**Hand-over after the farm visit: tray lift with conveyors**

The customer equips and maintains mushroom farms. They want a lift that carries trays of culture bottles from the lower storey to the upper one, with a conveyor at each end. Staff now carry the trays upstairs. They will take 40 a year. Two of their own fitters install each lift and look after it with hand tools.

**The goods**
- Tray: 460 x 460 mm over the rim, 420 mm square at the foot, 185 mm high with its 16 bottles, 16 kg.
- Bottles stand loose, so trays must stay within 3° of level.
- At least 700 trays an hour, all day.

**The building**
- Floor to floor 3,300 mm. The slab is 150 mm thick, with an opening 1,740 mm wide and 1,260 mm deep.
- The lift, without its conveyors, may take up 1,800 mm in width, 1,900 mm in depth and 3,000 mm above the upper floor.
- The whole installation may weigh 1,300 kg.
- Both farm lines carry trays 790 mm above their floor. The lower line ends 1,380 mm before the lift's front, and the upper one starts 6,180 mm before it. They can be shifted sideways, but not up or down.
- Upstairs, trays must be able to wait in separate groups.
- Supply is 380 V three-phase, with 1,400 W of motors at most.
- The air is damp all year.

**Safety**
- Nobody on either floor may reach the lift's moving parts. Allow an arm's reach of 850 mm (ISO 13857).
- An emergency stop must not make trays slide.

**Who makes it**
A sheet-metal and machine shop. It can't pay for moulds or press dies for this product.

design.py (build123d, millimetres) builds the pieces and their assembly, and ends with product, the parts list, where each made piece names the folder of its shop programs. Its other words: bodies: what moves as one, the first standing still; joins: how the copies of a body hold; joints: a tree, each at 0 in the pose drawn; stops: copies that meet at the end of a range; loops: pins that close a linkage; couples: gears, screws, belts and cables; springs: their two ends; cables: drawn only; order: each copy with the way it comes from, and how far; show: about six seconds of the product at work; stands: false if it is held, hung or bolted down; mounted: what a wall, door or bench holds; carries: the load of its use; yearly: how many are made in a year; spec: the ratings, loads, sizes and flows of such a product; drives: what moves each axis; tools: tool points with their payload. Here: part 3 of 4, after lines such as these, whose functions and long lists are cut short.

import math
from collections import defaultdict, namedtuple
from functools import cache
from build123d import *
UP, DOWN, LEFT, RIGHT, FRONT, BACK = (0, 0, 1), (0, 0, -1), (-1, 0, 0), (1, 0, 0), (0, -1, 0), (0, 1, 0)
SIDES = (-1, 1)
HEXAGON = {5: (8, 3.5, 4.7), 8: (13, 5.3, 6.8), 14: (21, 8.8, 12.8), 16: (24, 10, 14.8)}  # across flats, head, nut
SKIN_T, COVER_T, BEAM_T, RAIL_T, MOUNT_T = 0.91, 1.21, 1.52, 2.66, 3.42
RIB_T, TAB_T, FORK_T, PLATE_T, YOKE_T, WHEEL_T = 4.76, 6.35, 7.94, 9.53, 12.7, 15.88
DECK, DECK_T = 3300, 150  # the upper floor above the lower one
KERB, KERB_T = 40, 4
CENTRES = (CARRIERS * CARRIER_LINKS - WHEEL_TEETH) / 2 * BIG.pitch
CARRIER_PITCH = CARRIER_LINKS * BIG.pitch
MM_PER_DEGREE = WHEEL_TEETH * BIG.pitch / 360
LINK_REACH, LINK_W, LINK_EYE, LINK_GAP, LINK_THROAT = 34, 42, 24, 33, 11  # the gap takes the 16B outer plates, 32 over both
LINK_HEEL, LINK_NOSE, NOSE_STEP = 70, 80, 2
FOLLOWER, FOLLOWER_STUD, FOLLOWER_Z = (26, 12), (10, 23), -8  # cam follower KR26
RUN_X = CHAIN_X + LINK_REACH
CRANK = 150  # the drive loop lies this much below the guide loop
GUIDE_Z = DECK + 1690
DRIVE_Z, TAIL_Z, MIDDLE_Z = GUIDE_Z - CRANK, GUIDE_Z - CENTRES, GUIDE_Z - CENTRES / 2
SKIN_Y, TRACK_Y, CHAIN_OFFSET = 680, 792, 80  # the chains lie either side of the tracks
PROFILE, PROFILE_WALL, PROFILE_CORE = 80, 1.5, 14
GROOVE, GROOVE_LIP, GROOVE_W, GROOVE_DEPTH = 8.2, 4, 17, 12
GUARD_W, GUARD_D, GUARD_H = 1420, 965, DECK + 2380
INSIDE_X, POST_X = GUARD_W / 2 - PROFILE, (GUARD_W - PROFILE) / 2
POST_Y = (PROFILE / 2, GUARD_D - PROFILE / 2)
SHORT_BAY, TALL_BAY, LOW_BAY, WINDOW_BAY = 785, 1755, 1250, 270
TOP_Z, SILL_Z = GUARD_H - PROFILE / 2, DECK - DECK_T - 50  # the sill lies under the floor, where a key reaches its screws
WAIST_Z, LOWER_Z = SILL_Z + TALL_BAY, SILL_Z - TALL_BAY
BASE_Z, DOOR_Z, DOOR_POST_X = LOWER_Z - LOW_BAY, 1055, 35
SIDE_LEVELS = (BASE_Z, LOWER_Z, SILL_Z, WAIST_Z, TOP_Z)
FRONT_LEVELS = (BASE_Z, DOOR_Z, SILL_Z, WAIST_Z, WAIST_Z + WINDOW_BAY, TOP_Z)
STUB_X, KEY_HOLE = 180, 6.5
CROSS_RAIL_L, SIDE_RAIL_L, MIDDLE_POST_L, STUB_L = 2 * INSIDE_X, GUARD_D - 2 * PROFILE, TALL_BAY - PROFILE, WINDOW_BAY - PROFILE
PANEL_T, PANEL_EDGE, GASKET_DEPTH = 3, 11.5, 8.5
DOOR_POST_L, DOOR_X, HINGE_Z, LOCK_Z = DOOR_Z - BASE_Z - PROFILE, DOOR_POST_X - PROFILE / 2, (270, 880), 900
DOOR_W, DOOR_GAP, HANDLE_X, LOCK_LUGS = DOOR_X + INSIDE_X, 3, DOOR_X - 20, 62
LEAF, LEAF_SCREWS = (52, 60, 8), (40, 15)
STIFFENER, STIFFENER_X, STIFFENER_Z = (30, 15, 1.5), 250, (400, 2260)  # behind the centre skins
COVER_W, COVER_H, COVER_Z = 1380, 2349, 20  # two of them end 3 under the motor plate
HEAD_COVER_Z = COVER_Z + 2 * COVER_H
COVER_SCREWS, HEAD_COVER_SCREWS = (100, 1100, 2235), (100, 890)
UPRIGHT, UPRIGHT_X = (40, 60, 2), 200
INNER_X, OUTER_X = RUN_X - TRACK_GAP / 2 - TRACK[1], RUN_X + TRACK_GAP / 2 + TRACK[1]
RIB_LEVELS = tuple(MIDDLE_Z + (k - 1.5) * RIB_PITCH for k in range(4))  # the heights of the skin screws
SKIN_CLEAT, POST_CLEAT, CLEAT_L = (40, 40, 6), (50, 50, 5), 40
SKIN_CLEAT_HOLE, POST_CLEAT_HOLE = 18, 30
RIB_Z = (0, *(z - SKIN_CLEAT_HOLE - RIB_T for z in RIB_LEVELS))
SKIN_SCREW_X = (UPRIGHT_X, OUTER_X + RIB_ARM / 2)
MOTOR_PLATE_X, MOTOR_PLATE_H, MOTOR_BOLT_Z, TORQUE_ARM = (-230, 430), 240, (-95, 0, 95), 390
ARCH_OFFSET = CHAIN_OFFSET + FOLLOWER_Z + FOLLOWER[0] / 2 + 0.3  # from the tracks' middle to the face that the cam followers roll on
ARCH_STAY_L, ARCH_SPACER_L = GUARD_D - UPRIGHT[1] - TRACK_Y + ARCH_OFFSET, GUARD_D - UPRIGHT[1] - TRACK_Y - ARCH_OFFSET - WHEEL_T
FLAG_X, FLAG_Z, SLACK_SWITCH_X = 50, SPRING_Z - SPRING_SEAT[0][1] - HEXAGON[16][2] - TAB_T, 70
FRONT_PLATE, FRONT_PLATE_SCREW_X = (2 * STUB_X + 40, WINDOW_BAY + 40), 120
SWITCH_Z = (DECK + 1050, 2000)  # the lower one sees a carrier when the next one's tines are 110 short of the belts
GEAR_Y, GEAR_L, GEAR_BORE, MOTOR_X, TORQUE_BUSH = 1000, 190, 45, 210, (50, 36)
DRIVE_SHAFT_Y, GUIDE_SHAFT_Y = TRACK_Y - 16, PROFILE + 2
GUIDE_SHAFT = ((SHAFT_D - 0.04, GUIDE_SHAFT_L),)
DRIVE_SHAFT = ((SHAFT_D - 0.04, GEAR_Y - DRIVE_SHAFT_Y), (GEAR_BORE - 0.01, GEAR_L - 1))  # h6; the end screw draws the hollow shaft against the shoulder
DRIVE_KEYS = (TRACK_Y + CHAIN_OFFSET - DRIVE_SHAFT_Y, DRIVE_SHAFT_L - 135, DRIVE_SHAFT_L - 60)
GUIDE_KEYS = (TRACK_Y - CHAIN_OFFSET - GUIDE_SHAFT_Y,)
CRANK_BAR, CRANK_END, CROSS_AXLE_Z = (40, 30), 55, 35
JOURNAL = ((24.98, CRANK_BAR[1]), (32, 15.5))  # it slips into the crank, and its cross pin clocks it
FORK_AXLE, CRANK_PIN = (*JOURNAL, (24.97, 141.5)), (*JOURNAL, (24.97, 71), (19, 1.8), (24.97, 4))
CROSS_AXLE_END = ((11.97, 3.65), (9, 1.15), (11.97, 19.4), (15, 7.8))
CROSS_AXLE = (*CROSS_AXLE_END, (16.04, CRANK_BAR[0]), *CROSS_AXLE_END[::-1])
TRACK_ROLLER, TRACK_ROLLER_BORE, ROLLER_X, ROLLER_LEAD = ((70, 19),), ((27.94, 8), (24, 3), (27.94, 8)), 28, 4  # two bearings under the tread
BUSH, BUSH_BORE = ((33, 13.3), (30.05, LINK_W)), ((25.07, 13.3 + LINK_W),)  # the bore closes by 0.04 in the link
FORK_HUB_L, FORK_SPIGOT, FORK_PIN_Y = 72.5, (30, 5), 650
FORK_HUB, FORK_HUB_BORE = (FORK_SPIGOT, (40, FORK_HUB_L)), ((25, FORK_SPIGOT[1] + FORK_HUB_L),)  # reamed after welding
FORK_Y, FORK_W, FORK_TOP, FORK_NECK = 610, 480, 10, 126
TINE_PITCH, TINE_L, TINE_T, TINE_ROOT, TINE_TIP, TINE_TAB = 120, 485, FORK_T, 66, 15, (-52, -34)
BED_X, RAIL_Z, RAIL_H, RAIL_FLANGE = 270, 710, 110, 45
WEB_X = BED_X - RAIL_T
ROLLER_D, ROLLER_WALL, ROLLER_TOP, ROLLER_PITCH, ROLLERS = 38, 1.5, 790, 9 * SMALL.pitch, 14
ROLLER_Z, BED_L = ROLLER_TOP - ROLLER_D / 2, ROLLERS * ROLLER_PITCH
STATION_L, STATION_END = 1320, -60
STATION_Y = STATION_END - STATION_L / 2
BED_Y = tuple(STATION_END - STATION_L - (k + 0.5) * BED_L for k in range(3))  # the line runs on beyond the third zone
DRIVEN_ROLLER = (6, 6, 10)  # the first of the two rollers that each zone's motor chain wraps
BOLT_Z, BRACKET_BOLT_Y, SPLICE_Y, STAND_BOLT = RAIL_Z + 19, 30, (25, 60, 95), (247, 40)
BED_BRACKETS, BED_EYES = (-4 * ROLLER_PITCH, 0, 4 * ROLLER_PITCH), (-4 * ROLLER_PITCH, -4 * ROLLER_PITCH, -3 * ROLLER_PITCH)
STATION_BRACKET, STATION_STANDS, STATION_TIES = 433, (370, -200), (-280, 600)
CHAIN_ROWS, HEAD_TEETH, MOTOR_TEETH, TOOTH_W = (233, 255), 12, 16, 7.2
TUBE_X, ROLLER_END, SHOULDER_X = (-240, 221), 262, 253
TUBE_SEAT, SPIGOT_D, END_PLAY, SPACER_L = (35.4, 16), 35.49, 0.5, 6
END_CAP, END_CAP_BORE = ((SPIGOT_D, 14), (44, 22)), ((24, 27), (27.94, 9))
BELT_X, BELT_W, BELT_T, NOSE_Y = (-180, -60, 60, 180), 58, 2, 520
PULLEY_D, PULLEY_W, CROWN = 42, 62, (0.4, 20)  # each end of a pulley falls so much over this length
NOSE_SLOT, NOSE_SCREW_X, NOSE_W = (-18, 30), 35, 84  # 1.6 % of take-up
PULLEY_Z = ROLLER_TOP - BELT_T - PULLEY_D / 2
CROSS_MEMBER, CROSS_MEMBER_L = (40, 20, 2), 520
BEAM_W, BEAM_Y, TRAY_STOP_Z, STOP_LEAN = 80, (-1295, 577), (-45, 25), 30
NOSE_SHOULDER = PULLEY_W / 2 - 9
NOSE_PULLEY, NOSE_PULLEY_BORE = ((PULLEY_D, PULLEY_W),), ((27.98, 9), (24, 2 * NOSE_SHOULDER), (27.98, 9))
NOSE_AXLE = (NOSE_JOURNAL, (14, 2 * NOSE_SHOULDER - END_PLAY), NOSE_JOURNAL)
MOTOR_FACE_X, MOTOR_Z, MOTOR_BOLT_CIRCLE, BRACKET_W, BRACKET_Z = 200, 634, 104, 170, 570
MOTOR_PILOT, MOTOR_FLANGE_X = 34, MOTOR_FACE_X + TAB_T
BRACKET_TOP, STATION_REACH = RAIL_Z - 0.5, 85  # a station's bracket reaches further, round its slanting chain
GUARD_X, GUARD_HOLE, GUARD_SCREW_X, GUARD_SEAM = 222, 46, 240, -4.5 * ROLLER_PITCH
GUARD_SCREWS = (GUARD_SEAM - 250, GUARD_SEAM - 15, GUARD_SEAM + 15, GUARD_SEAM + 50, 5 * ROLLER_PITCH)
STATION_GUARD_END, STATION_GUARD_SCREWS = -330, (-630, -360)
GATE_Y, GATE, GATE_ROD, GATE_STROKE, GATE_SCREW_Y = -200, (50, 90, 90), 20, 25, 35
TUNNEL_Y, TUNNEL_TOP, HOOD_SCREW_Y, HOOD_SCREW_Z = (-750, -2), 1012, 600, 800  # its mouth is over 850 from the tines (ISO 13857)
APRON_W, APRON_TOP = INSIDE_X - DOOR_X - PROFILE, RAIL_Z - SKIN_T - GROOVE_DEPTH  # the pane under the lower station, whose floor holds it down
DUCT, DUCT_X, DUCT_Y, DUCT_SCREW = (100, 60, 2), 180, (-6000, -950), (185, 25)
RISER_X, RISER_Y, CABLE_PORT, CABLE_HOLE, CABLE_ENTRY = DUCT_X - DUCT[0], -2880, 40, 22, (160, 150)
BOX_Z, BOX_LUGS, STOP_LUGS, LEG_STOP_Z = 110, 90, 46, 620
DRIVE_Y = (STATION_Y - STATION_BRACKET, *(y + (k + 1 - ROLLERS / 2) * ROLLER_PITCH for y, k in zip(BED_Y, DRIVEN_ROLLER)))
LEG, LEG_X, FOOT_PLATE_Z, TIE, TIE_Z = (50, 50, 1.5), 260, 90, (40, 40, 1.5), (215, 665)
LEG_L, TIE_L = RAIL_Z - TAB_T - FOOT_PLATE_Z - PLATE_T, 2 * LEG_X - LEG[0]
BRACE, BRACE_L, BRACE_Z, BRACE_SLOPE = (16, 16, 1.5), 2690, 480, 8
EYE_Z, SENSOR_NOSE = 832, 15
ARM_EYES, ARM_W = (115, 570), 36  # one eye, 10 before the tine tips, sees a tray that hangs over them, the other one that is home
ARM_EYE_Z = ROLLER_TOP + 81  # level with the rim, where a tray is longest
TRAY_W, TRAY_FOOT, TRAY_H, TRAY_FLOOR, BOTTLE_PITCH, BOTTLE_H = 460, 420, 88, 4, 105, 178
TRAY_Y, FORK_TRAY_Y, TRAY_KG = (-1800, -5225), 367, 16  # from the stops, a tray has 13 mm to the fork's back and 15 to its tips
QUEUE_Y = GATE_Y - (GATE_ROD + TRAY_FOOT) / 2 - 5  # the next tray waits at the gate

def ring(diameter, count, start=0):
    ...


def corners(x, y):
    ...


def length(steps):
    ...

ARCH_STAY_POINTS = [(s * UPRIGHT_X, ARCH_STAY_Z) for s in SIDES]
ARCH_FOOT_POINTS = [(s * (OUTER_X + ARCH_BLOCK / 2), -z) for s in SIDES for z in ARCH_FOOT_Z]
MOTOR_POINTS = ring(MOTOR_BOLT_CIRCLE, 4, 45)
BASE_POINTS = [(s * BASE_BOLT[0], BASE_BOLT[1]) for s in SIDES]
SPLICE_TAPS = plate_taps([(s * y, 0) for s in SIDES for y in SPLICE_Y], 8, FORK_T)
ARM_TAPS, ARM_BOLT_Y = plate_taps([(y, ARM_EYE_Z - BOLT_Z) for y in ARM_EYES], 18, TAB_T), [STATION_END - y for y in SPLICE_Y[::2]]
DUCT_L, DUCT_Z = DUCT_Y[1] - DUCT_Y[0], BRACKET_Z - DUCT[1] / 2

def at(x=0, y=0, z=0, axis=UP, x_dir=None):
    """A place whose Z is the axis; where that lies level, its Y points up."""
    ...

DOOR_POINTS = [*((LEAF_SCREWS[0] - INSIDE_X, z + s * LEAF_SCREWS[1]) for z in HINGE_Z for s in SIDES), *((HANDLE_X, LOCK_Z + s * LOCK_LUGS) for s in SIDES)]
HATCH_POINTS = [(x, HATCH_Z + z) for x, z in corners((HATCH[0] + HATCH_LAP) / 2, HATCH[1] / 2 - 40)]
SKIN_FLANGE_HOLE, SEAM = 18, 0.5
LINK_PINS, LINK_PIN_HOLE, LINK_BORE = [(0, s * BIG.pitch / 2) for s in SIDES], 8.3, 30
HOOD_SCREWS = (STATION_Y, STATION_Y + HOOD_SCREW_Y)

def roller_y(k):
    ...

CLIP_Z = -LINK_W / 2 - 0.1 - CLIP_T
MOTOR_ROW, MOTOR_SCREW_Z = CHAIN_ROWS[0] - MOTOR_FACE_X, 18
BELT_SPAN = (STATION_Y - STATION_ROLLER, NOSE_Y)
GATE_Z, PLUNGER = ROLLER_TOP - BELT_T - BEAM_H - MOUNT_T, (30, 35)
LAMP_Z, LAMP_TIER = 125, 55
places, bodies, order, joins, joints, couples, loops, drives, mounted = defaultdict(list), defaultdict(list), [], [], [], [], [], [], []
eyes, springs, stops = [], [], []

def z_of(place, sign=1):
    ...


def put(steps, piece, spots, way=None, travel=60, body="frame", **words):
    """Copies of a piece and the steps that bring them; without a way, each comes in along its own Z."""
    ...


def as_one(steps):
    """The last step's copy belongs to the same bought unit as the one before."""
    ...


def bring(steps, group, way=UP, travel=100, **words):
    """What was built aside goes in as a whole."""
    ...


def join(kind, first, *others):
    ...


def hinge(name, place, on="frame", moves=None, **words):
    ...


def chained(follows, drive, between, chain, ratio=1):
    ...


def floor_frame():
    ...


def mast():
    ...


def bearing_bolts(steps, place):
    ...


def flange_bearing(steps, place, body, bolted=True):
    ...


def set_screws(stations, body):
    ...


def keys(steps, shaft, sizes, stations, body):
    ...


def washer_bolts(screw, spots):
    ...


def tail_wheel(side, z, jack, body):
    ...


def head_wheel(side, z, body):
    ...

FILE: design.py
def drive_head(body="drive wheel"):
    wheel, collars = head_wheel(1, DRIVE_Z, body)
    shaft, plate, keyed, steps = at(0, DRIVE_SHAFT_Y, DRIVE_Z, BACK), at(0, GUARD_D + PLATE_T, DRIVE_Z, FRONT), [], []
    put(keyed, "Drive shaft", shaft, body=body)
    keys(keyed, shaft, DRIVE_SHAFT, DRIVE_KEYS[:1], body)
    bring(order, keyed, BACK, 300)
    put(steps, "Motor plate", plate)
    collars.append(flange_bearing(steps, plate * at(z=PLATE_T), body))
    pin = put(steps, "Torque pin", plate * at(TORQUE_ARM, axis=DOWN))
    put(steps, "Bolt M16x35", plate * at(TORQUE_ARM, 0, PLATE_T))
    bring(order, steps, BACK, 320)
    washer_bolts("Cap screw M8x25", [plate * at(s * UPRIGHT_X, z, 0, DOWN) for s in SIDES for z in MOTOR_BOLT_Z])
    set_screws(collars, body)
    keys(order, shaft, DRIVE_SHAFT, DRIVE_KEYS[1:], body)
    unit = [put(order, "Lift gearmotor", at(0, GEAR_Y + 5, DRIVE_Z, FRONT), BACK, 220), put(order, "Lift gearmotor shaft", at(0, GEAR_Y + 5, DRIVE_Z, FRONT, LEFT), BACK, 220, body)]
    as_one(order)
    join("press", put(order, "Torque bush", at(TORQUE_ARM, GEAR_Y + 40, DRIVE_Z, BACK)), unit[0], pin)
    put(order, "Shaft end plate", at(0, GEAR_Y + GEAR_L, DRIVE_Z, BACK), body=body)
    put(order, "Cap screw M12x25, thread lock", at(0, GEAR_Y + GEAR_L + TAB_T, DRIVE_Z, BACK), body=body)
    drives.append({"joint": "lift", "by": unit, "rated": 760, "peak": 1200, "speed": 53, "brake": True})  # 5.1 N m x 158 x 0.94; 0.3 m/s
    return wheel


def guide_head(body="guide wheel"):
    wheel, collars = head_wheel(-1, GUIDE_Z, body)
    shaft, keyed = at(0, GUIDE_SHAFT_Y, GUIDE_Z, BACK, RIGHT), []
    put(keyed, "Guide shaft", shaft, body=body)
    keys(keyed, shaft, GUIDE_SHAFT, GUIDE_KEYS, body)
    bring(order, keyed, FRONT, 300)
    set_screws(collars, body)
    return wheel


# Side, height of the fork's axle, body, and the bodies of its front and rear chain links
CARRIER_PLACES = [(1, GUIDE_Z, "top carrier", "guide wheel", "drive wheel"), (-1, TAIL_Z, "bottom carrier", "guide tail", "drive tail"),
                  *((1, GUIDE_Z - k * CARRIER_PITCH, "rising run", f"rising guide link {k}", f"rising drive link {k}") for k in (1, 2, 3)),
                  *((-1, TAIL_Z + k * CARRIER_PITCH, "sinking run", f"sinking guide link {k}", f"sinking drive link {k}") for k in (1, 2, 3))]


def idler(name, place, on, rolling):
    """Returns the body of a free roller."""
    if rolling:
        hinge(name, place, on=on)
    return name if rolling else on


def carrier_link(steps, place, rider, on_arch):
    group, nose = [], place * at(LINK_NOSE, 0, FOLLOWER_Z, RIGHT)
    link = put(group, "Carrier link", place, body=rider)
    join("press", link, put(group, "Link bush", place * at(LINK_REACH, 0, LINK_W / 2 - length(BUSH)), z_of(place, -1), body=rider))
    put(group, "Cam follower, thread lock", nose, body=rider)
    put(group, "Cam follower ring", nose * at(z=0.65), body=idler(link.replace("Carrier link-", "cam follower "), nose, rider, on_arch))
    as_one(group)
    bring(steps, group, z_of(place), 150)


def track_roller(steps, seat, body):
    group = []
    tyre = put(group, "Track roller", seat, body=body)
    join("press", tyre, *put(group, "Bearing 6001", [seat * at(z=TRACK_ROLLER_BORE[0][1], axis=DOWN), seat * at(z=length(TRACK_ROLLER_BORE[:2]))], travel=20, body=body))
    bring(steps, group, z_of(seat), 40)


def trolley(side, z, body, *riders):
    """Four rollers in the channels take the fork's overhang, and two 6205s between the channels' edges keep it level. Returns the places of its links."""
    frame, steps, links, on_run = at(side * RUN_X, TRACK_Y, z), [], [], body.endswith("run")
    crank = put(steps, "Crank", frame * at(z=-CRANK - CRANK_END), body=body)
    for s, piece, drop, rider in zip(SIDES, ("Fork axle", "Crank pin"), (0, CRANK), riders):
        journal, name = frame * at(0, -s * CRANK_BAR[1] / 2, -drop, (0, s, 0)), f"side roller {len(places['Carrier link']) + 1}"
        pin = put(steps, piece, journal, body=body)
        join("press", put(steps, "Spring pin", frame * at(-CRANK_BAR[0] / 2, 0, -drop, RIGHT), body=body), crank, pin)
        put(steps, "Bearing 6205", journal * at(z=length(JOURNAL) + 0.1), travel=160, body=idler(name, journal * at(z=length(JOURNAL)), body, on_run))
        links.append(frame * at(-side * LINK_REACH, s * CHAIN_OFFSET, -drop, (0, s, 0), (side, 0, 0)))
        carrier_link(steps, links[-1], rider, body == "top carrier")
    join("snap", pin, put(steps, "E-clip 19", journal * at(z=length(CRANK_PIN[:3]), x_dir=FRONT), UP, 40, body))
    levels = (CROSS_AXLE_Z, -CRANK - CROSS_AXLE_Z)
    for axle, level in zip(put(steps, "Cross axle", [frame * at(-length(CROSS_AXLE) / 2, 0, v, RIGHT) for v in levels], travel=100, body=body), levels):
        join("press", crank, axle)
        pair = idler(axle.replace("Cross axle-", "track rollers "), frame * at(0, 0, level, RIGHT), body, on_run)  # both roll on flanges in one plane, and so turn alike
        for way in (LEFT, RIGHT):
            track_roller(steps, frame * at(0, 0, level, way) * at(z=ROLLER_X), pair)
            join("snap", axle, put(steps, "E-clip 9", frame * at(0, 0, level, way) * at(z=length(CROSS_AXLE) / 2 - length(CROSS_AXLE_END[:2]), x_dir=FRONT), UP, 40, body))
    bring(order, steps, UP, GUARD_H - z)
    return links


def pin_link(place, body, rider):
    """A connecting link joins two lengths of chain through a carrier link, and a spring clip locks it."""
    pin = put(order, "Pin link", place, body=rider, path=[z_of(place, 50), (0, 0, 400)] if body == "top carrier" else [z_of(place, 220)])
    join("snap", pin, put(order, "Link clip", place * at(z=CLIP_Z), z_of(place * at(axis=BACK)), 45, rider))
    if body.endswith("run"):  # the link swivels on the carrier, and the chain leads it straight along the run
        hinge(rider, place * at(LINK_REACH), on=body)
        loops.append({"between": ["frame", rider], "type": "slot", "at": tuple((place * at(*LINK_PINS[0])).position), "axis": BACK, "along": UP})
    return pin


def fork(side, z, body):
    x, steps = side * RUN_X, []
    back = put(steps, "Fork back", at(x, FORK_Y + FORK_T, z, FRONT), body=body)
    hub = put(steps, "Fork hub", at(x, FORK_Y + FORK_T - FORK_SPIGOT[1], z, BACK), body=body)
    tines = put(steps, "Tine", [at(x + k * TINE_PITCH + TINE_T / 2, FORK_Y, z + FORK_TOP, LEFT) for k in (-1, 0, 1)], FRONT, body=body)
    join("weld", back, hub, *tines)  # TIG
    bring(order, steps, FRONT)
    join("press", hub, put(order, "Spring pin", at(x - FORK_HUB[1][0] / 2, FORK_PIN_Y, z, RIGHT), body=body))
    return tines


def arch_guides():
    front, rear = (at(0, TRACK_Y + s * (ARCH_OFFSET + WHEEL_T), z, (0, -s, 0)) for s, z in zip(SIDES, (GUIDE_Z, DRIVE_Z)))
    put(order, "Arch guide", rear, UP, 600)
    put(order, "Stud M8x30, thread lock", [front * at(x, z, WHEEL_T + ARCH_STAY_L - 15, DOWN) for x, z in ARCH_STAY_POINTS], travel=20)
    put(order, "Arch stay", [front * at(x, z, WHEEL_T) for x, z in ARCH_STAY_POINTS], FRONT, 20)
    put(order, "Arch guide", front, UP, 600)
    washer_bolts("Bolt M8x35", [face * at(x, z, 0, DOWN) for face, points in ((front, ARCH_FOOT_POINTS + ARCH_STAY_POINTS), (rear, ARCH_FOOT_POINTS)) for x, z in points])
    put(order, "Arch spacer", [rear * at(x, z, -ARCH_SPACER_L) for x, z in ARCH_STAY_POINTS], UP)
    washer_bolts("Bolt M8x45", [rear * at(x, z, WHEEL_T) for x, z in ARCH_STAY_POINTS])


SWITCHES = [at(-OUTER_X, TRACK_Y, SWITCH_Z[0], LEFT), at(OUTER_X, TRACK_Y, SWITCH_Z[1], RIGHT)]  # they see the cross axles' ends from 5.5 mm
SLACK_SWITCHES = [at(SLACK_SWITCH_X, TRACK_Y + s * CHAIN_OFFSET, FLAG_Z + TAB_T / 2, RIGHT) for s in SIDES]

def lift():
    """Returns the tines of each carrier."""
    mast()
    drive_tail = tail_wheel(1, TAIL_Z - CRANK, "Long jack screw", "drive tail")
    guide_tail = tail_wheel(-1, TAIL_Z, "Short jack screw", "guide tail")
    drive, guide = drive_head(), guide_head()
    trolleys = [(carrier, trolley(*carrier)) for carrier in sorted(CARRIER_PLACES, key=lambda c: c[1])]
    guide_chain, drive_chain = (put(order, "Lift chain", at(0, TRACK_Y + s * CHAIN_OFFSET, MIDDLE_Z - drop, FRONT), in_place="threaded") for s, drop in zip(SIDES, (0, CRANK)))
    pins = defaultdict(list)
    for (_, _, body, *riders), links in trolleys:
        pins[body].append([pin_link(place, body, rider) for place, rider in zip(links, riders)])
    arch_guides()
    put(order, "Proximity switch", SWITCHES + SLACK_SWITCHES, travel=20)
    for skin, x_dir in (("Outer skin", RIGHT), ("Lower skin", LEFT)):
        face, steps = at(0, SKIN_Y + SKIN_T, MIDDLE_Z, FRONT, x_dir), []
        join("glue", put(steps, "Centre skin", face), *put(steps, "Skin stiffener", [face * at(s * STIFFENER_X, STIFFENER_Z[0], -STIFFENER[1] / 2, BACK) for s in SIDES], BACK))
        bring(order, steps, FRONT, SKIN_Y - PROFILE + 10)
        put(order, skin, face, travel=100)
    put(order, "Button screw M6x10, thread lock", [at(s * x, SKIN_Y, z, FRONT) for s in SIDES for x in SKIN_SCREW_X for z in RIB_LEVELS])
    tines = [fork(*carrier[:3]) for carrier in CARRIER_PLACES]

    hinge("lift", at(0, TRACK_Y + CHAIN_OFFSET, DRIVE_Z, FRONT), moves="drive wheel")
    for name, s, z in (("drive tail", 1, TAIL_Z - CRANK), ("guide wheel", -1, GUIDE_Z), ("guide tail", -1, TAIL_Z)):
        hinge(name, at(0, TRACK_Y + s * CHAIN_OFFSET, z, FRONT))
    for name, s in (("rising run", 1), ("sinking run", -1)):
        joints.append({"name": name, "type": "slide", "on": "frame", "moves": name, "at": (s * RUN_X, TRACK_Y, MIDDLE_Z), "axis": (0, 0, s), "range": [3 * CARRIER_PITCH - CENTRES, CARRIER_PITCH]})
        for _, rear in pins[name]:
            chained(name, "lift", [rear, drive], drive_chain, MM_PER_DEGREE)
    for name in ("sinking run", "rising run"):
        for front, _ in pins[name]:
            chained("guide wheel", name, [guide, front], guide_chain, 1 / MM_PER_DEGREE)  # the upright cranks pull the guide chain along
    (top_front, top_rear), (bottom_front, bottom_rear) = pins["top carrier"][0], pins["bottom carrier"][0]
    for pair in ([bottom_rear, top_rear], [drive_tail, drive]):
        chained("drive tail", "lift", pair, drive_chain)
    for pair in ([bottom_front, top_front], [guide_tail, guide]):
        chained("guide tail", "guide wheel", pair, guide_chain)
    for s, z, name, front, rear in CARRIER_PLACES[:2]:
        hinge(name, at(s * RUN_X, TRACK_Y + CHAIN_OFFSET, z - CRANK, BACK), on=rear)
        loops.append({"between": [name, front], "at": (s * RUN_X, TRACK_Y - CHAIN_OFFSET, z), "axis": BACK})
    return tines


def profile(piece, place, cut_length, nuts=(), nut="Slot nut M8"):
    """A screw stands in each end; its head slides down the groove of the profile that this one butts against."""
    steps = []
    put(steps, piece, place)
    put(steps, "Button screw M8x20", [place * at(z=-GROOVE_LIP, axis=DOWN), place * at(z=cut_length + GROOVE_LIP)])
    for spot in nuts:
        put(steps, nut, spot, z_of(place), cut_length)
    return steps


LIFT_BOX, LOWER_BOX = at(GUARD_W / 2, POST_Y[1], DECK - 500, RIGHT), at(POST_X, 0, 350, FRONT)
STOP_BUTTONS = [at(-GUARD_W / 2, POST_Y[1], DECK + 1150, LEFT), at(POST_X, 0, 1150, FRONT)]
HINGES, DOOR_LOCK = [at(-INSIDE_X, 0, z, FRONT) for z in HINGE_Z], at(DOOR_POST_X, 0, LOCK_Z, FRONT)
LOCK_SCREWS = [DOOR_LOCK * at(y=s * LOCK_LUGS) for s in SIDES]


def small_screws(steps, spots, grip=3, **words):
    put(steps, "Button screw M5x10, nylon patch", [p * at(z=grip) for p in spots], travel=15, **words)


def door(door_post):
    """Beside the lower station. It stays locked until the lift stands still."""
    steps, spots, leaves = [], [at(x, 0, z, FRONT) for x, z in DOOR_POINTS], []
    join("crimp", put(steps, "Door", at(0, RAIL_T, 0, FRONT), body="door"), *put(steps, "Rivet nut M5", spots, travel=15, body="door"))
    for place in HINGES:
        leaves.append([put(steps, "Hinge door leaf", place, body="door"), put(steps, "Hinge post leaf", place)])
        as_one(steps)
    handle = put(steps, "Door handle", at(HANDLE_X, 0, LOCK_Z, FRONT), body="door")
    small_screws(steps, spots, body="door")
    bring(order, steps, FRONT)
    put(order, "Door lock", DOOR_LOCK)
    hinge("door", at(-INSIDE_X, -LEAF[2], sum(HINGE_Z) / 2, DOWN), range=[0, 180])
    stops.extend([{"joint": "door", "at": 0, "between": [handle, door_post]}, {"joint": "door", "at": 180, "between": leaves[0]}])


def hatch(cover):
    spots = [cover * at(x, z, 0, DOWN) for x, z in HATCH_POINTS]
    nuts = put(order, "Rivet nut M5", spots, travel=15)
    put(order, "Hatch", cover * at(z=-COVER_T), BACK)
    small_screws(order, spots, COVER_T)
    return nuts


def guard(floor_angle):
    plate, steps = at(0, PROFILE, GUIDE_Z, BACK), []
    put(steps, "Front plate", plate)
    collar = flange_bearing(steps, plate * at(z=PLATE_T), "guide wheel", bolted=False)
    bring(order, steps, FRONT)
    put(order, "Post", [at(s * POST_X, y) for y in POST_Y for s in SIDES], UP, GUARD_H)
    cleats = [*(at(s * INSIDE_X, POST_Y[1], z + RIB_T + POST_CLEAT_HOLE, (-s, 0, 0)) for s in SIDES for z in RIB_Z),
              *(at(s * POST_X, 0, z + POST_CLEAT_HOLE, FRONT) for s in SIDES for z in (0, DECK + KERB_T))]
    covers = [at(s * POST_X, GUARD_D, z, BACK) for s in SIDES for z in (*(COVER_Z + k * COVER_H + v for k in (0, 1) for v in COVER_SCREWS), *(HEAD_COVER_Z + v for v in HEAD_COVER_SCREWS))]
    lugs = [box * at(y=s * reach) for box, reach in ((LIFT_BOX, BOX_LUGS), (LOWER_BOX, BOX_LUGS), *((b, STOP_LUGS) for b in STOP_BUTTONS)) for s in SIDES]
    lugs += [place * at(-LEAF_SCREWS[0], s * LEAF_SCREWS[1]) for place in HINGES for s in SIDES]
    for spot, piece in sorted([*((p, "Slot nut M8") for p in cleats + covers), *((p, "Slot nut M5") for p in lugs)], key=lambda n: n[0].position.Z):
        put(order, piece, spot, UP, GUARD_H + 20 - spot.position.Z)
    put(order, "Post cleat", [at(s * POST_X + CLEAT_L / 2, 0, 0, LEFT) for s in SIDES], FRONT)
    join("weld", floor_angle, *put(order, "Post cleat", [at(s * POST_X + CLEAT_L / 2, 0, DECK + KERB_T, LEFT) for s in SIDES], FRONT))
    put(order, "Button screw M8x16, thread lock", [p * at(z=POST_CLEAT[2]) for p in cleats], travel=20)
    skin_nuts = []
    for s in SIDES:
        for z, above in zip(SIDE_LEVELS, (*SIDE_LEVELS[1:], None)):
            nuts = [at(s * INSIDE_X, SKIN_Y + SKIN_T - SKIN_FLANGE_HOLE, z, (-s, 0, 0), UP)] if z in (WAIST_Z, LOWER_Z, BASE_Z) else []
            skin_nuts += nuts
            bring(order, profile("Side rail", at(s * POST_X, PROFILE, z, BACK), SIDE_RAIL_L, nuts), UP, GUARD_H + PROFILE - z)
            if above:
                put(order, "Glazing strip", at(s * POST_X, GUARD_D / 2, z + PROFILE / 2), UP, GUARD_H - z)
                pane = {TALL_BAY: "Tall panel", SHORT_BAY: "Short panel", LOW_BAY: "Low panel"}[above - z]
                put(order, pane, at(s * (POST_X - PANEL_T / 2), GUARD_D / 2, z + PROFILE / 2 - GASKET_DEPTH, (s, 0, 0)), UP, GUARD_H - z)
                put(order, "Glazing strip", at(s * POST_X, GUARD_D / 2, above - PROFILE / 2, DOWN), UP, GUARD_H + PROFILE - above)
    put(order, "Button screw M8x12", [p * at(z=SKIN_T) for p in skin_nuts], travel=15)
    plate_nuts = {z: [at(s * FRONT_PLATE_SCREW_X, PROFILE, z, BACK, UP) for s in SIDES] for z in FRONT_LEVELS[3:5]}
    low, lower, sill, waist, lintel, top = (profile("Cross rail", at(-INSIDE_X, POST_Y[0], z, RIGHT), CROSS_RAIL_L, plate_nuts.get(z, ())) for z in FRONT_LEVELS)
    for s in SIDES:
        bring(waist, profile("Window post", at(s * STUB_X, POST_Y[0], WAIST_Z + PROFILE / 2), STUB_L), (s, 0, 0), INSIDE_X)
    bring(waist, profile("Middle post", at(0, POST_Y[0], SILL_Z + PROFILE / 2), MIDDLE_POST_L), RIGHT, GUARD_W)
    for rail in (lintel, sill):
        bring(waist, rail, RIGHT, GUARD_W)
    apron, front = at(INSIDE_X - APRON_W / 2, POST_Y[0], BASE_Z + PROFILE / 2, UP, BACK), at(0, POST_Y[0], DOOR_Z + PROFILE / 2, UP, BACK)
    in_strip = at(-PANEL_T / 2, 0, -GASKET_DEPTH, RIGHT)
    bring(low, profile("Door post", at(DOOR_POST_X, POST_Y[0], BASE_Z + PROFILE / 2), DOOR_POST_L, LOCK_SCREWS, "Slot nut M5"), RIGHT, GUARD_W)
    join("glue", put(low, "Apron glazing strip", apron, RIGHT, GUARD_W), put(low, "Apron panel", apron * in_strip, UP, DOOR_Z))  # bedded in silicone
    put(low, "Apron glazing strip", at(INSIDE_X - APRON_W / 2, POST_Y[0], APRON_TOP, DOWN, BACK), UP, DOOR_Z)
    bring(low, lower, RIGHT, GUARD_W)
    bring(order, low, UP, GUARD_H)
    for piece, place in (("Front glazing strip", front), ("Front panel", front * in_strip), ("Front glazing strip", at(0, POST_Y[0], SILL_Z - PROFILE / 2, DOWN, BACK))):
        put(order, piece, place, UP, GUARD_H + PROFILE - place.position.Z)
    for rails, z in ((waist, SILL_Z), (top, TOP_Z), (profile("Cross rail", at(-INSIDE_X, POST_Y[1], TOP_Z, RIGHT), CROSS_RAIL_L), TOP_Z)):
        bring(order, rails, UP, GUARD_H + PROFILE - z)
    put(order, "Button screw M8x20", [p * at(z=PLATE_T) for nuts in plate_nuts.values() for p in nuts], travel=25)
    bearing_bolts(order, plate * at(z=PLATE_T))
    set_screws([collar], "guide wheel")
    for z, path in ((COVER_Z + COVER_H, [(0, 5, 0), (0, 0, -1700), (0, 300, 0)]), (COVER_Z, [(0, 60, 0)])):
        cover = at(0, GUARD_D + COVER_T, z, FRONT)
        join("crimp", put(order, "Back cover", cover, path=path), *hatch(cover))
    put(order, "Head cover", at(0, GUARD_D + COVER_T, HEAD_COVER_Z, FRONT), UP, 1000)
    put(order, "Button screw M8x12", [p * at(z=COVER_T) for p in covers], travel=12)
    put(order, "Terminal box", [LIFT_BOX, LOWER_BOX], travel=15)
    put(order, "Stop button", STOP_BUTTONS)
    door("Door post-1")
    small_screws(order, lugs + LOCK_SCREWS)
    put(order, "Lamp pole", at(-POST_X, POST_Y[1], GUARD_H))
    for piece, z in (("Green lamp", LAMP_Z), ("Lamp top", LAMP_Z + LAMP_TIER)):
        put(order, piece, at(-POST_X, POST_Y[1], GUARD_H + z))
        as_one(order)


def stand(base, y):
    steps, sides = [], [base * at(0, y, 0, UP, x_dir) * at(LEG_X) for x_dir in (LEFT, RIGHT)]
    first = put(steps, "Leg", base * at(-LEG_X, y, FOOT_PLATE_Z + PLATE_T))
    ties = put(steps, "Leg tie", [base * at(-TIE_L / 2, y, z, RIGHT) for z in TIE_Z])
    legs = [first, put(steps, "Leg", sides[1] * at(z=FOOT_PLATE_Z + PLATE_T), RIGHT)]
    for leg, top, foot in zip(legs, put(steps, "Leg top plate", [p * at(z=RAIL_Z - TAB_T) for p in sides]), put(steps, "Foot plate", [p * at(z=FOOT_PLATE_Z) for p in sides], DOWN)):
        join("weld", leg, top, foot, *ties)  # TIG
    for p in sides:
        foot = []
        name = put(foot, "Levelling foot", p)
        if base is UPPER:
            join("rests", slab, name)
        put(foot, "Nut M16", p * at(z=FOOT_PLATE_Z - HEXAGON[16][2]), travel=80)
        bring(steps, foot, DOWN)
    bring(order, steps, UP, 200)
    return legs[1]


def stand_bolts(base, y):
    spots = [base * at(x, y + v) for x, v in corners(*STAND_BOLT)]
    put(order, "Button screw M8x20", [p * at(z=RAIL_Z - TAB_T, axis=DOWN) for p in spots], travel=25)
    way_in = {"path": [(0, 0, 35), (0, 150 - y, 0), (0, 0, 200)]} if y > STATION_END - STATION_L else {"path": [(0, 0, 12)], **guards_aside()}
    put(order, "Nut M8", [p * at(z=RAIL_Z + RAIL_T) for p in spots], **way_in)


def guards_aside():
    """The chain guards stay slid aside on their rollers until all behind them is fitted."""
    return {"aside": {f"{piece}-{k + 1}": (-GUARD_X, 0, 0) for piece in ("Long chain guard", "Short chain guard") for k in range(len(places[piece]))}}


def leg_stop_button(leg, y):
    place = UPPER * at(LEG_X, y + LEG[1] / 2, LEG_STOP_Z, BACK)
    lugs = [place * at(y=s * STOP_LUGS) for s in SIDES]
    join("crimp", leg, *put(order, "Rivet nut M5", lugs, travel=15))
    put(order, "Stop button", place)
    small_screws(order, lugs)


def rail_bolts(steps, side, offsets=(-BRACKET_BOLT_Y, BRACKET_BOLT_Y), screw="Button screw M8x16, thread lock", grip=RAIL_T):
    """Two screws with nuts hold a bracket on the outside of a rail."""
    spots = [side * at(0, y, BOLT_Z, RIGHT) for y in offsets]
    put(steps, screw, [p * at(z=BED_X + grip) for p in spots], travel=25)
    put(steps, "Nut M8", [p * at(z=WEB_X, axis=DOWN) for p in spots], travel=15)


def rail_with_brackets(pieces, base, y, eye_y, drive_y, reach=0):
    """The left rail with its photo-eye, and the right one with its motor bracket."""
    left, right, bracket = [], [], []
    names = [put(left, pieces[0], base * at(0, y, 0, UP, LEFT)), put(right, pieces[1], base * at(0, y))]
    put(left, "Sensor bracket", base * at(-BED_X, eye_y, BOLT_Z, LEFT))
    rail_bolts(left, base * at(0, eye_y, 0, UP, LEFT))
    case = [put(bracket, "Station bracket" if reach else "Motor bracket", base * at(0, drive_y)),
            put(bracket, "Station flange" if reach else "Motor flange", base * at(MOTOR_FLANGE_X, drive_y, MOTOR_Z, RIGHT), UP)]
    join("weld", *case, *put(bracket, "Bracket end", [base * at(0, drive_y + v, 0, FRONT) for v in (BRACKET_W / 2, BEAM_T - BRACKET_W / 2 - reach)], UP, 150))  # TIG
    bring(right, bracket, RIGHT)
    rail_bolts(right, base * at(0, drive_y))
    eyes.append(base * at(-BED_X - RAIL_T, eye_y, EYE_Z, LEFT))
    return left, right, names


def roller(place, body, belts=()):
    steps, cap_steps, head_steps = [], [], []
    tube = put(steps, "Roller tube", place * at(z=TUBE_X[0]), body=body)
    sleeves = [put(steps, "Tracking sleeve", place * at(z=x - PULLEY_W / 2), travel=2 * BED_X, body=body) for x in belts]
    cap = put(cap_steps, "Steel roller cap" if belts else "Roller cap", place * at(z=length(END_CAP) - ROLLER_END, axis=DOWN), body=body)
    join("press", cap, put(cap_steps, "Bearing 6001", place * at(z=-SHOULDER_X, axis=DOWN), body=body))
    bring(steps, cap_steps, LEFT)
    put(steps, "Roller axle", place * at(z=-WEB_X), travel=2 * BED_X)
    head = put(head_steps, "Steel sprocket head" if belts else "Sprocket head", place, body=body)
    join("press", head, put(head_steps, "Bearing 6001", place * at(z=SHOULDER_X), body=body))
    bring(steps, head_steps, RIGHT)
    join("press", tube, cap, head, *sleeves)
    put(steps, "Roller spacer", [place * at(z=s * (WEB_X - SPACER_L), axis=(0, 0, s)) for s in SIDES], travel=15)  # they keep bearings, cap and head in
    hinge(body, place)
    return steps, sleeves or tube, head


def axle_screws(steps, spots):
    put(steps, "Button screw M8x16, thread lock", [p * at(z=s * BED_X, axis=(0, 0, s)) for s in SIDES for p in spots], travel=20)


def conveyor_drive(base, y, chain, body):
    place, steps = base * at(MOTOR_FACE_X, y, MOTOR_Z, RIGHT), []
    unit = [put(steps, "Conveyor gearmotor", place), put(steps, "Conveyor gearmotor shaft", place, body=body)]
    as_one(steps)
    put(steps, "Motor base", place)
    put(steps, "Cap screw M6x70", [place * at(u, v, -65, DOWN) for u, v in MOTOR_POINTS], travel=75)
    wheel = put(steps, "Motor sprocket", place, body=body)
    put(steps, "Set screw M8x12, thread lock", place * at(0, 18.5, MOTOR_SCREW_Z, BACK), body=body)
    bring(order, steps, LEFT, 50)
    washer_bolts("Button screw M8x16, thread lock", [place * at(u, v, 0, DOWN) for u, v in BASE_POINTS])
    hinge(body, place)
    drives.append({"joint": body, "by": unit, "rated": 8, "peak": 14, "speed": 648})  # 0.85 N m x 12.5 x 0.8; 0.29 m/s
    return wheel, put(order, chain, place * at(z=MOTOR_ROW), in_place="threaded")


def gate(steps, beams):
    """It holds the queue back, and lets one tray on to the stops for each fork."""
    place = LOWER * at(0, GATE_Y, GATE_Z)
    join("weld", put(steps, "Gate plate", place, DOWN), *beams)  # TIG
    unit = [put(steps, "Stopper", place, DOWN, 100), put(steps, "Stopper rod", place, DOWN, 100, "gate")]
    as_one(steps)
    put(steps, "Button screw M6x10, thread lock", [place * at(0, s * GATE_SCREW_Y, MOUNT_T) for s in SIDES])
    joints.append({"name": "gate", "type": "slide", "on": "frame", "moves": "gate", "at": tuple(place.position), "axis": DOWN, "range": [0, GATE_STROKE]})
    drives.append({"joint": "gate", "by": unit, "rated": 40, "peak": 80, "speed": 300})


def inward(base):
    """The side of a station that faces the lift's middle."""
    return 1 if base is UPPER else -1


def station(base, name):
    """Four belts on cantilevered beams; the tines pass between them. Returns the driven sprocket head."""
    steps, right, rails = rail_with_brackets(("Station rail", "Station rail"), base, STATION_Y, STATION_Y + STATION_BRACKET, DRIVE_Y[0], STATION_REACH)
    side, inner = inward(base), right if base is UPPER else steps
    put(inner, "Sensor arm", base * at(side * (BED_X + TAB_T / 2) - TAB_T / 2, 0, BOLT_Z, RIGHT), (side, 0, 0))
    rail_bolts(inner, base * at(x_dir=(side, 0, 0)), [side * y for y in ARM_BOLT_Y], "Button screw M8x20", TAB_T)
    members = put(steps, "Cross member", [base * at(-CROSS_MEMBER_L / 2, STATION_Y + y, RAIL_Z + RAIL_T + CROSS_MEMBER[1] / 2, RIGHT) for y in STATION_TIES])
    bring(steps, right, RIGHT)
    beams, pulleys = [], []
    for k, x in enumerate(BELT_X, 1):
        beam, nose, place, body = [], [], base * at(x, NOSE_Y, PULLEY_Z, RIGHT), f"{name} nose {k}"
        beams.append(put(beam, "Belt beam", base * at(x, 0, ROLLER_TOP - BELT_T)))
        join("weld", beams[-1], put(beam, "Tray stop", base * at(x, BEAM_Y[1], ROLLER_TOP, UP, BACK), BACK))  # TIG
        pulleys.append(put(nose, "Nose pulley", place * at(z=-length(NOSE_PULLEY) / 2), body=body))
        join("press", pulleys[-1], put(nose, "Bearing 6001", place * at(z=-NOSE_SHOULDER, axis=DOWN), body=body))
        put(nose, "Nose axle", place * at(z=-length(NOSE_AXLE) / 2), travel=BEAM_W)
        join("press", pulleys[-1], put(nose, "Bearing 6001", place * at(z=NOSE_SHOULDER), body=body))
        bring(beam, nose, path=[(0, NOSE_SLOT[0], 0), (0, 0, 60)])
        put(beam, "Bolt M5x80, nylon patch", [base * at(x + s * NOSE_SCREW_X, BEAM_Y[1] + RAIL_T, PULLEY_Z, BACK) for s in SIDES], travel=85)  # they tension and steer the belt
        bring(steps, beam)
        hinge(body, place)
    for member in members:
        join("weld", member, *rails, *beams)  # TIG
    for rail, place in zip(rails, (at(0, STATION_END, RAIL_Z + RAIL_H + RAIL_T, DOWN, LEFT), at(0, STATION_END, RAIL_Z + RAIL_H))):
        join("weld", rail, put(steps, "Flared guide", base * place, UP))  # TIG
    if base is LOWER:
        gate(steps, beams[1:3])
        join("weld", put(steps, "Tunnel floor", base * at(z=RAIL_Z - SKIN_T), DOWN, 100), *rails)  # TIG
    place = base * at(0, BELT_SPAN[0], PULLEY_Z, RIGHT)
    group, sleeves, head = roller(place, f"{name} roller", BELT_X)
    put(group, "Station chain guard", base * at(0, STATION_Y), LEFT, 2 * BED_X)
    bring(steps, group, FRONT, 400)
    axle_screws(steps, [place])
    for k, (x, pulley, sleeve) in enumerate(zip(BELT_X, pulleys, sleeves), 1):
        chained(f"{name} nose {k}", f"{name} roller", [pulley, sleeve], put(steps, "Belt", base * at(x, sum(BELT_SPAN) / 2, PULLEY_Z, RIGHT), in_place="threaded"))
    bring(order, steps, path=[(0, 0, 60), (0, -700, 0)])
    return head


def roller_bed(base, zone):
    """Fourteen rollers, linked in turn by chain loops in two rows. Returns (body, tube, head) for each."""
    y, rollers = BED_Y[zone], []
    rails = ("Conveyor rail", "End zone rail" if y == BED_Y[-1] else "Conveyor rail")
    left, steps, _ = rail_with_brackets(rails, base, y, y + BED_EYES[zone], DRIVE_Y[zone + 1])
    spots = [base * at(0, y + roller_y(k), ROLLER_Z, RIGHT) for k in range(ROLLERS)]
    for k, place in enumerate(spots, 1):
        group, tube, head = roller(place, body := f"zone {zone + 1} roller {k}")
        bring(steps, group, LEFT)
        rollers.append((body, tube, head))
    driven = DRIVEN_ROLLER[zone]
    pairs = [*((k, k + 1) for k in reversed(range(driven))), *((k + 1, k) for k in range(driven + 1, ROLLERS - 1))]
    for (a, b), chain in zip(pairs, put(steps, "Roller chain", [spots[min(p)] * at(z=CHAIN_ROWS[min(p) % 2]) for p in pairs], in_place="threaded")):
        chained(rollers[a][0], rollers[b][0], [rollers[a][2], rollers[b][2]], chain)
    for piece in ("Long chain guard", "Short chain guard"):
        put(steps, piece, base * at(0, y), LEFT, 2 * BED_X)
    bring(steps, left, path=[(-100, 0, 0)])
    axle_screws(steps, spots)
    bring(order, steps, UP, 300)
    return rollers


def splice(base, y):
    for s in SIDES:
        place = base * at(s * WEB_X, y, BOLT_Z, (-s, 0, 0))
        put(order, "Splice plate", place, path=[(-0.5 * s, 0, 0), (0, -115, 0), (-60 * s, 0, 0)], **guards_aside())
        put(order, "Button screw M8x12", [place * at(h.at[0], 0, -RAIL_T, DOWN) for h in SPLICE_TAPS], travel=20)


UPPER, LOWER = at(-RUN_X, 0, DECK), at(RUN_X)
STAND_Y = (STATION_Y + STATION_STANDS[0], BED_Y[0] - BED_L / 2, BED_Y[2] - BED_L / 2 + 2 * STAND_BOLT[1])
MOTOR_RATIO = MOTOR_TEETH / HEAD_TEETH


def guard_screws(rail, stations):
    small_screws(order, [rail * at(GUARD_SCREW_X, y, RAIL_Z + RAIL_H) for y in stations], SKIN_T)


def station_drive(base, name, head):
    wheel, chain = conveyor_drive(base, DRIVE_Y[0], "Station chain", name)
    chained(f"{name} roller", name, [head, wheel], chain, MOTOR_RATIO)
    guard_screws(base * at(0, STATION_Y), STATION_GUARD_SCREWS)


def arm_eyes(base):
    side = inward(base)
    spots = [base * at(side * (BED_X + TAB_T), y, ARM_EYE_Z, (side, 0, 0)) for y in ARM_EYES]
    put(order, "Photo-eye", spots, path=[(20 * side, 0, 0), (0, 0, 45), (-BED_X * side, 0, 0), (0, -1400, 0)])


def ducts():
    steps, box = [], UPPER * at(RISER_X + DUCT[0] / 2, RISER_Y, BOX_Z, RIGHT)
    hangers, lugs = [UPPER * at(DUCT_SCREW[0], y + s * DUCT_SCREW[1], BRACKET_Z) for y in DRIVE_Y for s in SIDES], [box * at(y=s * BOX_LUGS) for s in SIDES]
    duct = put(steps, "Cable duct", UPPER * at(DUCT_X, DUCT_Y[1], DUCT_Z, FRONT))
    join("crimp", duct, *put(steps, "Rivet nut M5", hangers))
    bring(order, steps, FRONT, DUCT_L + 300)
    small_screws(order, hangers, RAIL_T)
    join("weld", duct, riser := put(order, "Cable riser", UPPER * at(RISER_X, RISER_Y), LEFT, 400))
    join("crimp", riser, *put(order, "Rivet nut M5", lugs, travel=15))
    for z in (BOX_Z, DUCT_Z):
        join("press", riser, put(order, "Cable bush", UPPER * at(RISER_X + DUCT[0] / 2 - DUCT[2], RISER_Y, z, LEFT), path=[(-20, 0, 0), (0, 0, BRACKET_Z + 30 - z), (-500, 0, 0)]))
    put(order, "Terminal box", box)
    small_screws(order, lugs)
    join("snap", duct, *put(order, "Grommet", [UPPER * at(CABLE_ENTRY[0], y + CABLE_ENTRY[1], BRACKET_Z) for y in DRIVE_Y], travel=15))


def conveyors():
    """The lower station, then the upper one with its three roller zones."""
    for y in STATION_STANDS:
        stand(LOWER, STATION_Y + y)
    head = station(LOWER, "lower station")
    for y in STATION_STANDS:
        stand_bolts(LOWER, STATION_Y + y)
    station_drive(LOWER, "lower station", head)
    arm_eyes(LOWER)
    sliding_tray("next tray", LOWER * at(0, QUEUE_Y, ROLLER_TOP), BACK, [0, FORK_TRAY_Y - QUEUE_Y], after={"gate": GATE_STROKE})
    put(order, "Tunnel hood", LOWER, UP, 320)
    small_screws(order, [LOWER * at(s * BED_X, y, HOOD_SCREW_Z, (s, 0, 0)) for s in SIDES for y in HOOD_SCREWS], BEAM_T)
    legs = [stand(UPPER, y) for y in STAND_Y]
    head, beds = station(UPPER, "upper station"), []
    for zone, y in enumerate(BED_Y):
        beds.append(roller_bed(UPPER, zone))
        splice(UPPER, y + BED_L / 2)
    for leg, y in zip(legs, STAND_Y):
        stand_bolts(UPPER, y)
        leg_stop_button(leg, y)  # on the leg's far side
    brace = UPPER * at(LEG_X + (LEG[0] + BRACE[0]) / 2, STAND_Y[1] - BRACE[0], BRACE_Z) * Rot(-90 - BRACE_SLOPE, 0, 0)
    join("weld", put(order, "Brace", brace, RIGHT), *legs[:2])  # TIG, once the line is levelled
    ducts()
    station_drive(UPPER, "upper station", head)
    for zone, (rollers, first) in enumerate(zip(beds, DRIVEN_ROLLER), 1):
        wheel, chain = conveyor_drive(UPPER, DRIVE_Y[zone], "Zone chain", f"zone {zone}")
        for body, _, head in rollers[first:first + 2]:
            chained(body, f"zone {zone}", [head, wheel], chain, MOTOR_RATIO)
        guard_screws(UPPER * at(0, BED_Y[zone - 1]), GUARD_SCREWS)
    put(order, "Photo-eye", eyes, travel=20)
    arm_eyes(UPPER)


def tray(place, body, carried_by):
    steps = []
    name = put(steps, "Tray", place, body=body)
    spots = [place * at((i - 1.5) * BOTTLE_PITCH, (j - 1.5) * BOTTLE_PITCH, TRAY_FLOOR) for i in range(4) for j in range(4)]
    bottles = put(steps, "Bottle", spots, travel=100, body=body)
    join("rests", name, *bottles)
    for bottle, cap in zip(bottles, put(steps, "Bottle cap", [p * at(z=BOTTLE_H) for p in spots], body=body)):
        join("press", bottle, cap)  # it snaps over a bead
    bring(order, steps, UP, 60)
    joins.extend([name, tine, "rests"] for tine in carried_by)
    return name


def sliding_tray(name, place, way, travel, **words):
    tray(place, name, ())
    joints.append({"name": name, "type": "slide", "on": "frame", "moves": name, "at": tuple(place.position), "axis": way, "range": travel, "loose": True, **words})


slab, floor_angle = floor_frame()
fork_tines = lift()
for k in (0, 2, 3):
    tray(at(RUN_X, FORK_TRAY_Y, CARRIER_PLACES[k][1] + FORK_TOP), CARRIER_PLACES[k][2], fork_tines[k])
guard(floor_angle)
conveyors()
for name, y, zone in (("far tray", TRAY_Y[0], 0), ("near tray", TRAY_Y[1], 2)):
    sliding_tray(name, UPPER * at(0, y, ROLLER_TOP), FRONT, [y - BED_Y[zone] + s * (BED_L - TRAY_W) / 2 for s in SIDES])


# Electrics. PLC, inverters, brake rectifier and safety relay stand in a cabinet of their own, which plugs into the three terminal boxes.
# 380 V 3~ with earth, by a main switch and a 10 A breaker: lift motor 2 A (4 A peak) from a 1.5 kW inverter with braking resistor, which limits it
#   to 450 N m at the wheel, and its brake from its own contactor, 7 x 1.5 mm2 in conduit to the lift box;
#   five conveyor motors, 0.45 A (1 A peak) from an inverter each, 4 x 0.75 mm2 with encoder pairs, four to the riser box and one to the lower box.
# 24 V DC, fused at 4 A: lift encoder to its inverter, screened, by the lift box,
#   and the signal tower, the stopper (2 A) and the door lock (0.3 A) from PLC outputs, by the riser and lower boxes.
# A fork passes a station only while the eye at the tine tips is clear; a loaded one only while the eye at the stops is clear too.
#   After each fork the lower belts run 5 mm back, to take the queue's push off the stopper; it then drops and lets one tray through.
#   A slack switch halts the lift.
# The five stop buttons and the door lock lie in the two channels of the safety relay. It has the inverters ramp down in 0.4 s, so that no tray slides
#   (stop category 1), and then takes their torque off and drops the brake. Without mains, brake and flywheel fan stop the lift in 0.2 s or more.
# Each motor has an earth core. The conveyor is earthed by its riser box; mast, guard and lower station by 6 mm2 leads from the lower box.

def cable(d, *route, base=at(), finish="black rubber"):
    """A fixed cable along the route's corners, bent at four diameters."""
    points = [(base * at(*p)).position for p in route]
    ways = [(b - a).normalized() for a, b in zip(points, points[1:])]
    through = [(points[0], ways[0])]
    for p, before, after in zip(points[1:], ways, ways[1:]):
        reach = max(4 * d * math.tan(math.radians(before.get_angle(after)) / 2), d)
        through += [(p - before * reach, before), (p + after * reach, after)]
    return {"d": d, "finish": finish, "through": [["frame", tuple(p), tuple(way)] for p, way in (*through, (points[-1], ways[-1]))]}


LANES = [(0, 0), *ring(26, 9)]  # side by side in the duct and through the riser's ports
EYE_PLUG_X, MOTOR_BOX = -BED_X - RAIL_T - 60, (MOTOR_FACE_X - 110, 75)


def ducted(lane, y):
    u, v = LANES[lane]
    return [(DUCT_X + u, y, DUCT_Z + v), (DUCT_X + u, RISER_Y + u, DUCT_Z + v), (RISER_X - 15 - v, RISER_Y + u, DUCT_Z + v),
            (RISER_X - 15 - v, RISER_Y + u, BOX_Z - v), (RISER_X + DUCT[0] / 2, RISER_Y + u, BOX_Z - v)]


def dropped(lane, drive_y, shift):
    """Down through the grommet beside a drive, and on along the duct."""
    x, y = CABLE_ENTRY[0], drive_y + CABLE_ENTRY[1] + shift
    return [(x, y, MOTOR_Z), (x, y, DUCT_Z - 12), *ducted(lane, y + math.copysign(250, RISER_Y - y))]


def eye_lead(y):
    return [(EYE_PLUG_X, y, EYE_Z), (EYE_PLUG_X - 25, y, EYE_Z), (EYE_PLUG_X - 25, y, EYE_Z - 70), (-BED_X - 30, y - 130, RAIL_Z - 15), (-BED_X + 60, y - 130, RAIL_Z - 15)]


def motor_lead(y):
    return [(MOTOR_BOX[0], y + MOTOR_BOX[1], MOTOR_Z), (MOTOR_BOX[0], y + CABLE_ENTRY[1] - 3, MOTOR_Z)]


def down_the_guard(lane, x, y):
    """Down the front left post and under the station, into the duct's open end."""
    return [(x, y, DUCT_Z), (x, -200, DUCT_Z), (DUCT_X, -260, DUCT_Z), *ducted(lane, DUCT_Y[1] + 100)]


def to_lower_box(x, y, z):
    """Behind the skin down to the floor, and forward under the guard."""
    return [(x, y, 30), (x, -z / 10, 30), (x, -z / 10, z), (POST_X - 40, -z / 10, z)]


def arm_lead(side, k):
    """From an eye in the shaft, along its arm and down under the station."""
    x, y, z = BED_X + TAB_T, ARM_EYES[k], BOLT_Z + 5 * k
    return [(side * (x + 60), y, ARM_EYE_Z), (side * (x + 80), y, ARM_EYE_Z), (side * (x + 80), y, z), (side * (x + 2.5), y, z),
            (side * (x + 2.5), -30 - 10 * k, z), (side * (x + 12), -30 - 10 * k, RAIL_Z - 20)]


def to_riser_box(x, y, z):
    """Along the outside of the duct, and down the riser."""
    return [(x, RISER_Y + y, z), (x, RISER_Y + y, BOX_Z + 150), (RISER_X + DUCT[0] / 2 + 20, RISER_Y + y, BOX_Z + 115), (RISER_X + DUCT[0] / 2 + 20, RISER_Y + y, BOX_Z + 80)]


UNDER_DUCT = (DUCT_X - DUCT[0] / 2 + 4, BRACKET_Z - DUCT[1] - 4)

EYE_Y, LEFT_X, RIGHT_X = [p.position.Y for p in eyes[1:]], RUN_X - GUARD_W / 2, GUARD_W / 2
LIFT_BOX_TOP, LOWER_BOX_Z, STOP_Z = LIFT_BOX.position.Z + 80, LOWER_BOX.position.Z, STOP_BUTTONS[1].position.Z
EARTH = "#9fbf30 plastic"
cables = [
    cable(20, (MOTOR_X + 140, 1285, DRIVE_Z), (560, 1285, DRIVE_Z), (RIGHT_X + 16, 945, DRIVE_Z - 40), (RIGHT_X + 16, 945, LIFT_BOX_TOP)),
    cable(6, (MOTOR_X + 88, 1540, DRIVE_Z), (520, 1540, DRIVE_Z), (RIGHT_X + 40, 945, DRIVE_Z - 60), (RIGHT_X + 40, 945, LIFT_BOX_TOP)),
    cable(12, (LEFT_X + 14, POST_Y[1], GUARD_H - DECK + 7), (LEFT_X - 45, POST_Y[1], GUARD_H - DECK + 7), (LEFT_X - 12, POST_Y[1], 2100), (LEFT_X - 25, 0, 2100),
          *down_the_guard(0, LEFT_X - 8, 10), base=UPPER),
    cable(6, (LEFT_X - 25, POST_Y[1] - 20, STOP_Z), (LEFT_X - 25, 820, STOP_Z), (LEFT_X - 6, 820, WAIST_Z - DECK), (LEFT_X - 6, 50, WAIST_Z - DECK),
          *down_the_guard(1, LEFT_X - 20, 50), base=UPPER),
    *(cable(8, *motor_lead(y), *dropped(2 + 2 * k, y, -3), base=UPPER) for k, y in enumerate(DRIVE_Y)),
    *(cable(4, *eye_lead(eye), (-BED_X + 120, y + CABLE_ENTRY[1] + 4, MOTOR_Z), *dropped(3 + 2 * k, y, 4), base=UPPER) for k, (eye, y) in enumerate(zip(EYE_Y, DRIVE_Y))),
    cable(8, *motor_lead(DRIVE_Y[0]), (POST_X - RUN_X, -1000, MOTOR_Z), (POST_X - RUN_X, -300, MOTOR_Z), (POST_X - RUN_X, -200, LOWER_BOX_Z), (POST_X - RUN_X, -70, LOWER_BOX_Z), base=LOWER),
    cable(4, *eye_lead(EYE_Y[0])[:3], (-BED_X - 40, -130, RAIL_Z - 20), (BED_X + 20, -130, RAIL_Z - 20), (BED_X + 20, -130, LOWER_BOX_Z + 40), (BED_X + 20, -70, LOWER_BOX_Z + 40), base=LOWER),
    cable(6, (POST_X, -25, STOP_Z - 35), (POST_X, -25, LOWER_BOX_Z + 80)),
    cable(4, (-OUTER_X - 60, TRACK_Y, SWITCH_Z[0]), (-560, TRACK_Y, SWITCH_Z[0]), (-560, 860, RIB_Z[1]), (-560, 860, 30), *to_lower_box(605, 860, 320)),
    cable(4, (OUTER_X + 60, TRACK_Y, SWITCH_Z[1]), (595, TRACK_Y, SWITCH_Z[1]), *to_lower_box(595, TRACK_Y, 380)),
    cable(5, (INSIDE_X - POST_CLEAT[2] - 2, POST_Y[1], RIB_T + POST_CLEAT_HOLE), (580, POST_Y[1], 30), *to_lower_box(580, 860, 350), finish=EARTH),
    cable(5, (POST_X, -POST_CLEAT[2] - 2, POST_CLEAT_HOLE), (POST_X, -40, POST_CLEAT_HOLE), (POST_X, -40, LOWER_BOX_Z - 80), finish=EARTH),
    cable(5, (STAND_BOLT[0], STAND_Y[0] + STAND_BOLT[1], RAIL_Z - TAB_T - 2), (STAND_BOLT[0], STAND_Y[0] + STAND_BOLT[1], LOWER_BOX_Z - 40),
          (BED_X + 20, -150, LOWER_BOX_Z - 40), (BED_X + 20, -70, LOWER_BOX_Z - 40), base=LOWER, finish=EARTH),
    *(cable(4, *arm_lead(-1, k), (BED_X + 20, -30 - 10 * k, RAIL_Z - 20), (BED_X + 20, -30 - 10 * k, LOWER_BOX_Z + 80), base=LOWER) for k in (0, 1)),
    *(cable(4, *arm_lead(1, k), (UNDER_DUCT[0] + 6 * (k + 1), -250, UNDER_DUCT[1]), *to_riser_box(UNDER_DUCT[0] + 6 * (k + 1), 15 - 10 * k, UNDER_DUCT[1]), base=UPPER) for k in (0, 1)),
    *(cable(6, (LEG_X, y + 45, LEG_STOP_Z - 35), (LEG_X, y + 45, UNDER_DUCT[1] - 7), (UNDER_DUCT[0] + lane, y + 45, UNDER_DUCT[1] - 7),
            *to_riser_box(UNDER_DUCT[0] + lane, entry, UNDER_DUCT[1] - 7), base=UPPER) for y, lane, entry in zip(STAND_Y, (0, 8, 0), (26, -8, -22))),
    cable(6, (GATE[0] / 2, GATE_Y, MOTOR_Z + 25), (BED_X + 5, GATE_Y, MOTOR_Z + 25), (BED_X + 5, GATE_Y, LOWER_BOX_Z + 20), (BED_X + 20, -70, LOWER_BOX_Z + 20), base=LOWER),
    cable(6, (DOOR_POST_X, -15, LOCK_Z - 50), (DOOR_POST_X, -15, LOWER_BOX_Z + 55), (POST_X - 40, -15, LOWER_BOX_Z + 55)),
    *(cable(4, (SLACK_SWITCH_X + 60, y, z), (x, y, z), (x, 935, z), (x, 935, 12), (x, lane, 12), (outlet - 40, lane, 12), *to_lower_box(outlet, 800, entry))
      for (_, y, z), x, lane, outlet, entry in zip((p.position for p in SLACK_SWITCHES), (160, 150), (850, 845), (570, 560), (410, 290))),
]

PROFILES, PAINTED, ZINC, STAINLESS = ("aluminium 6063-T6", "anodised aluminium"), ("mild steel S235", "dark grey paint"), ("mild steel S235", "zinc steel"), ("stainless steel 304", "stainless steel")
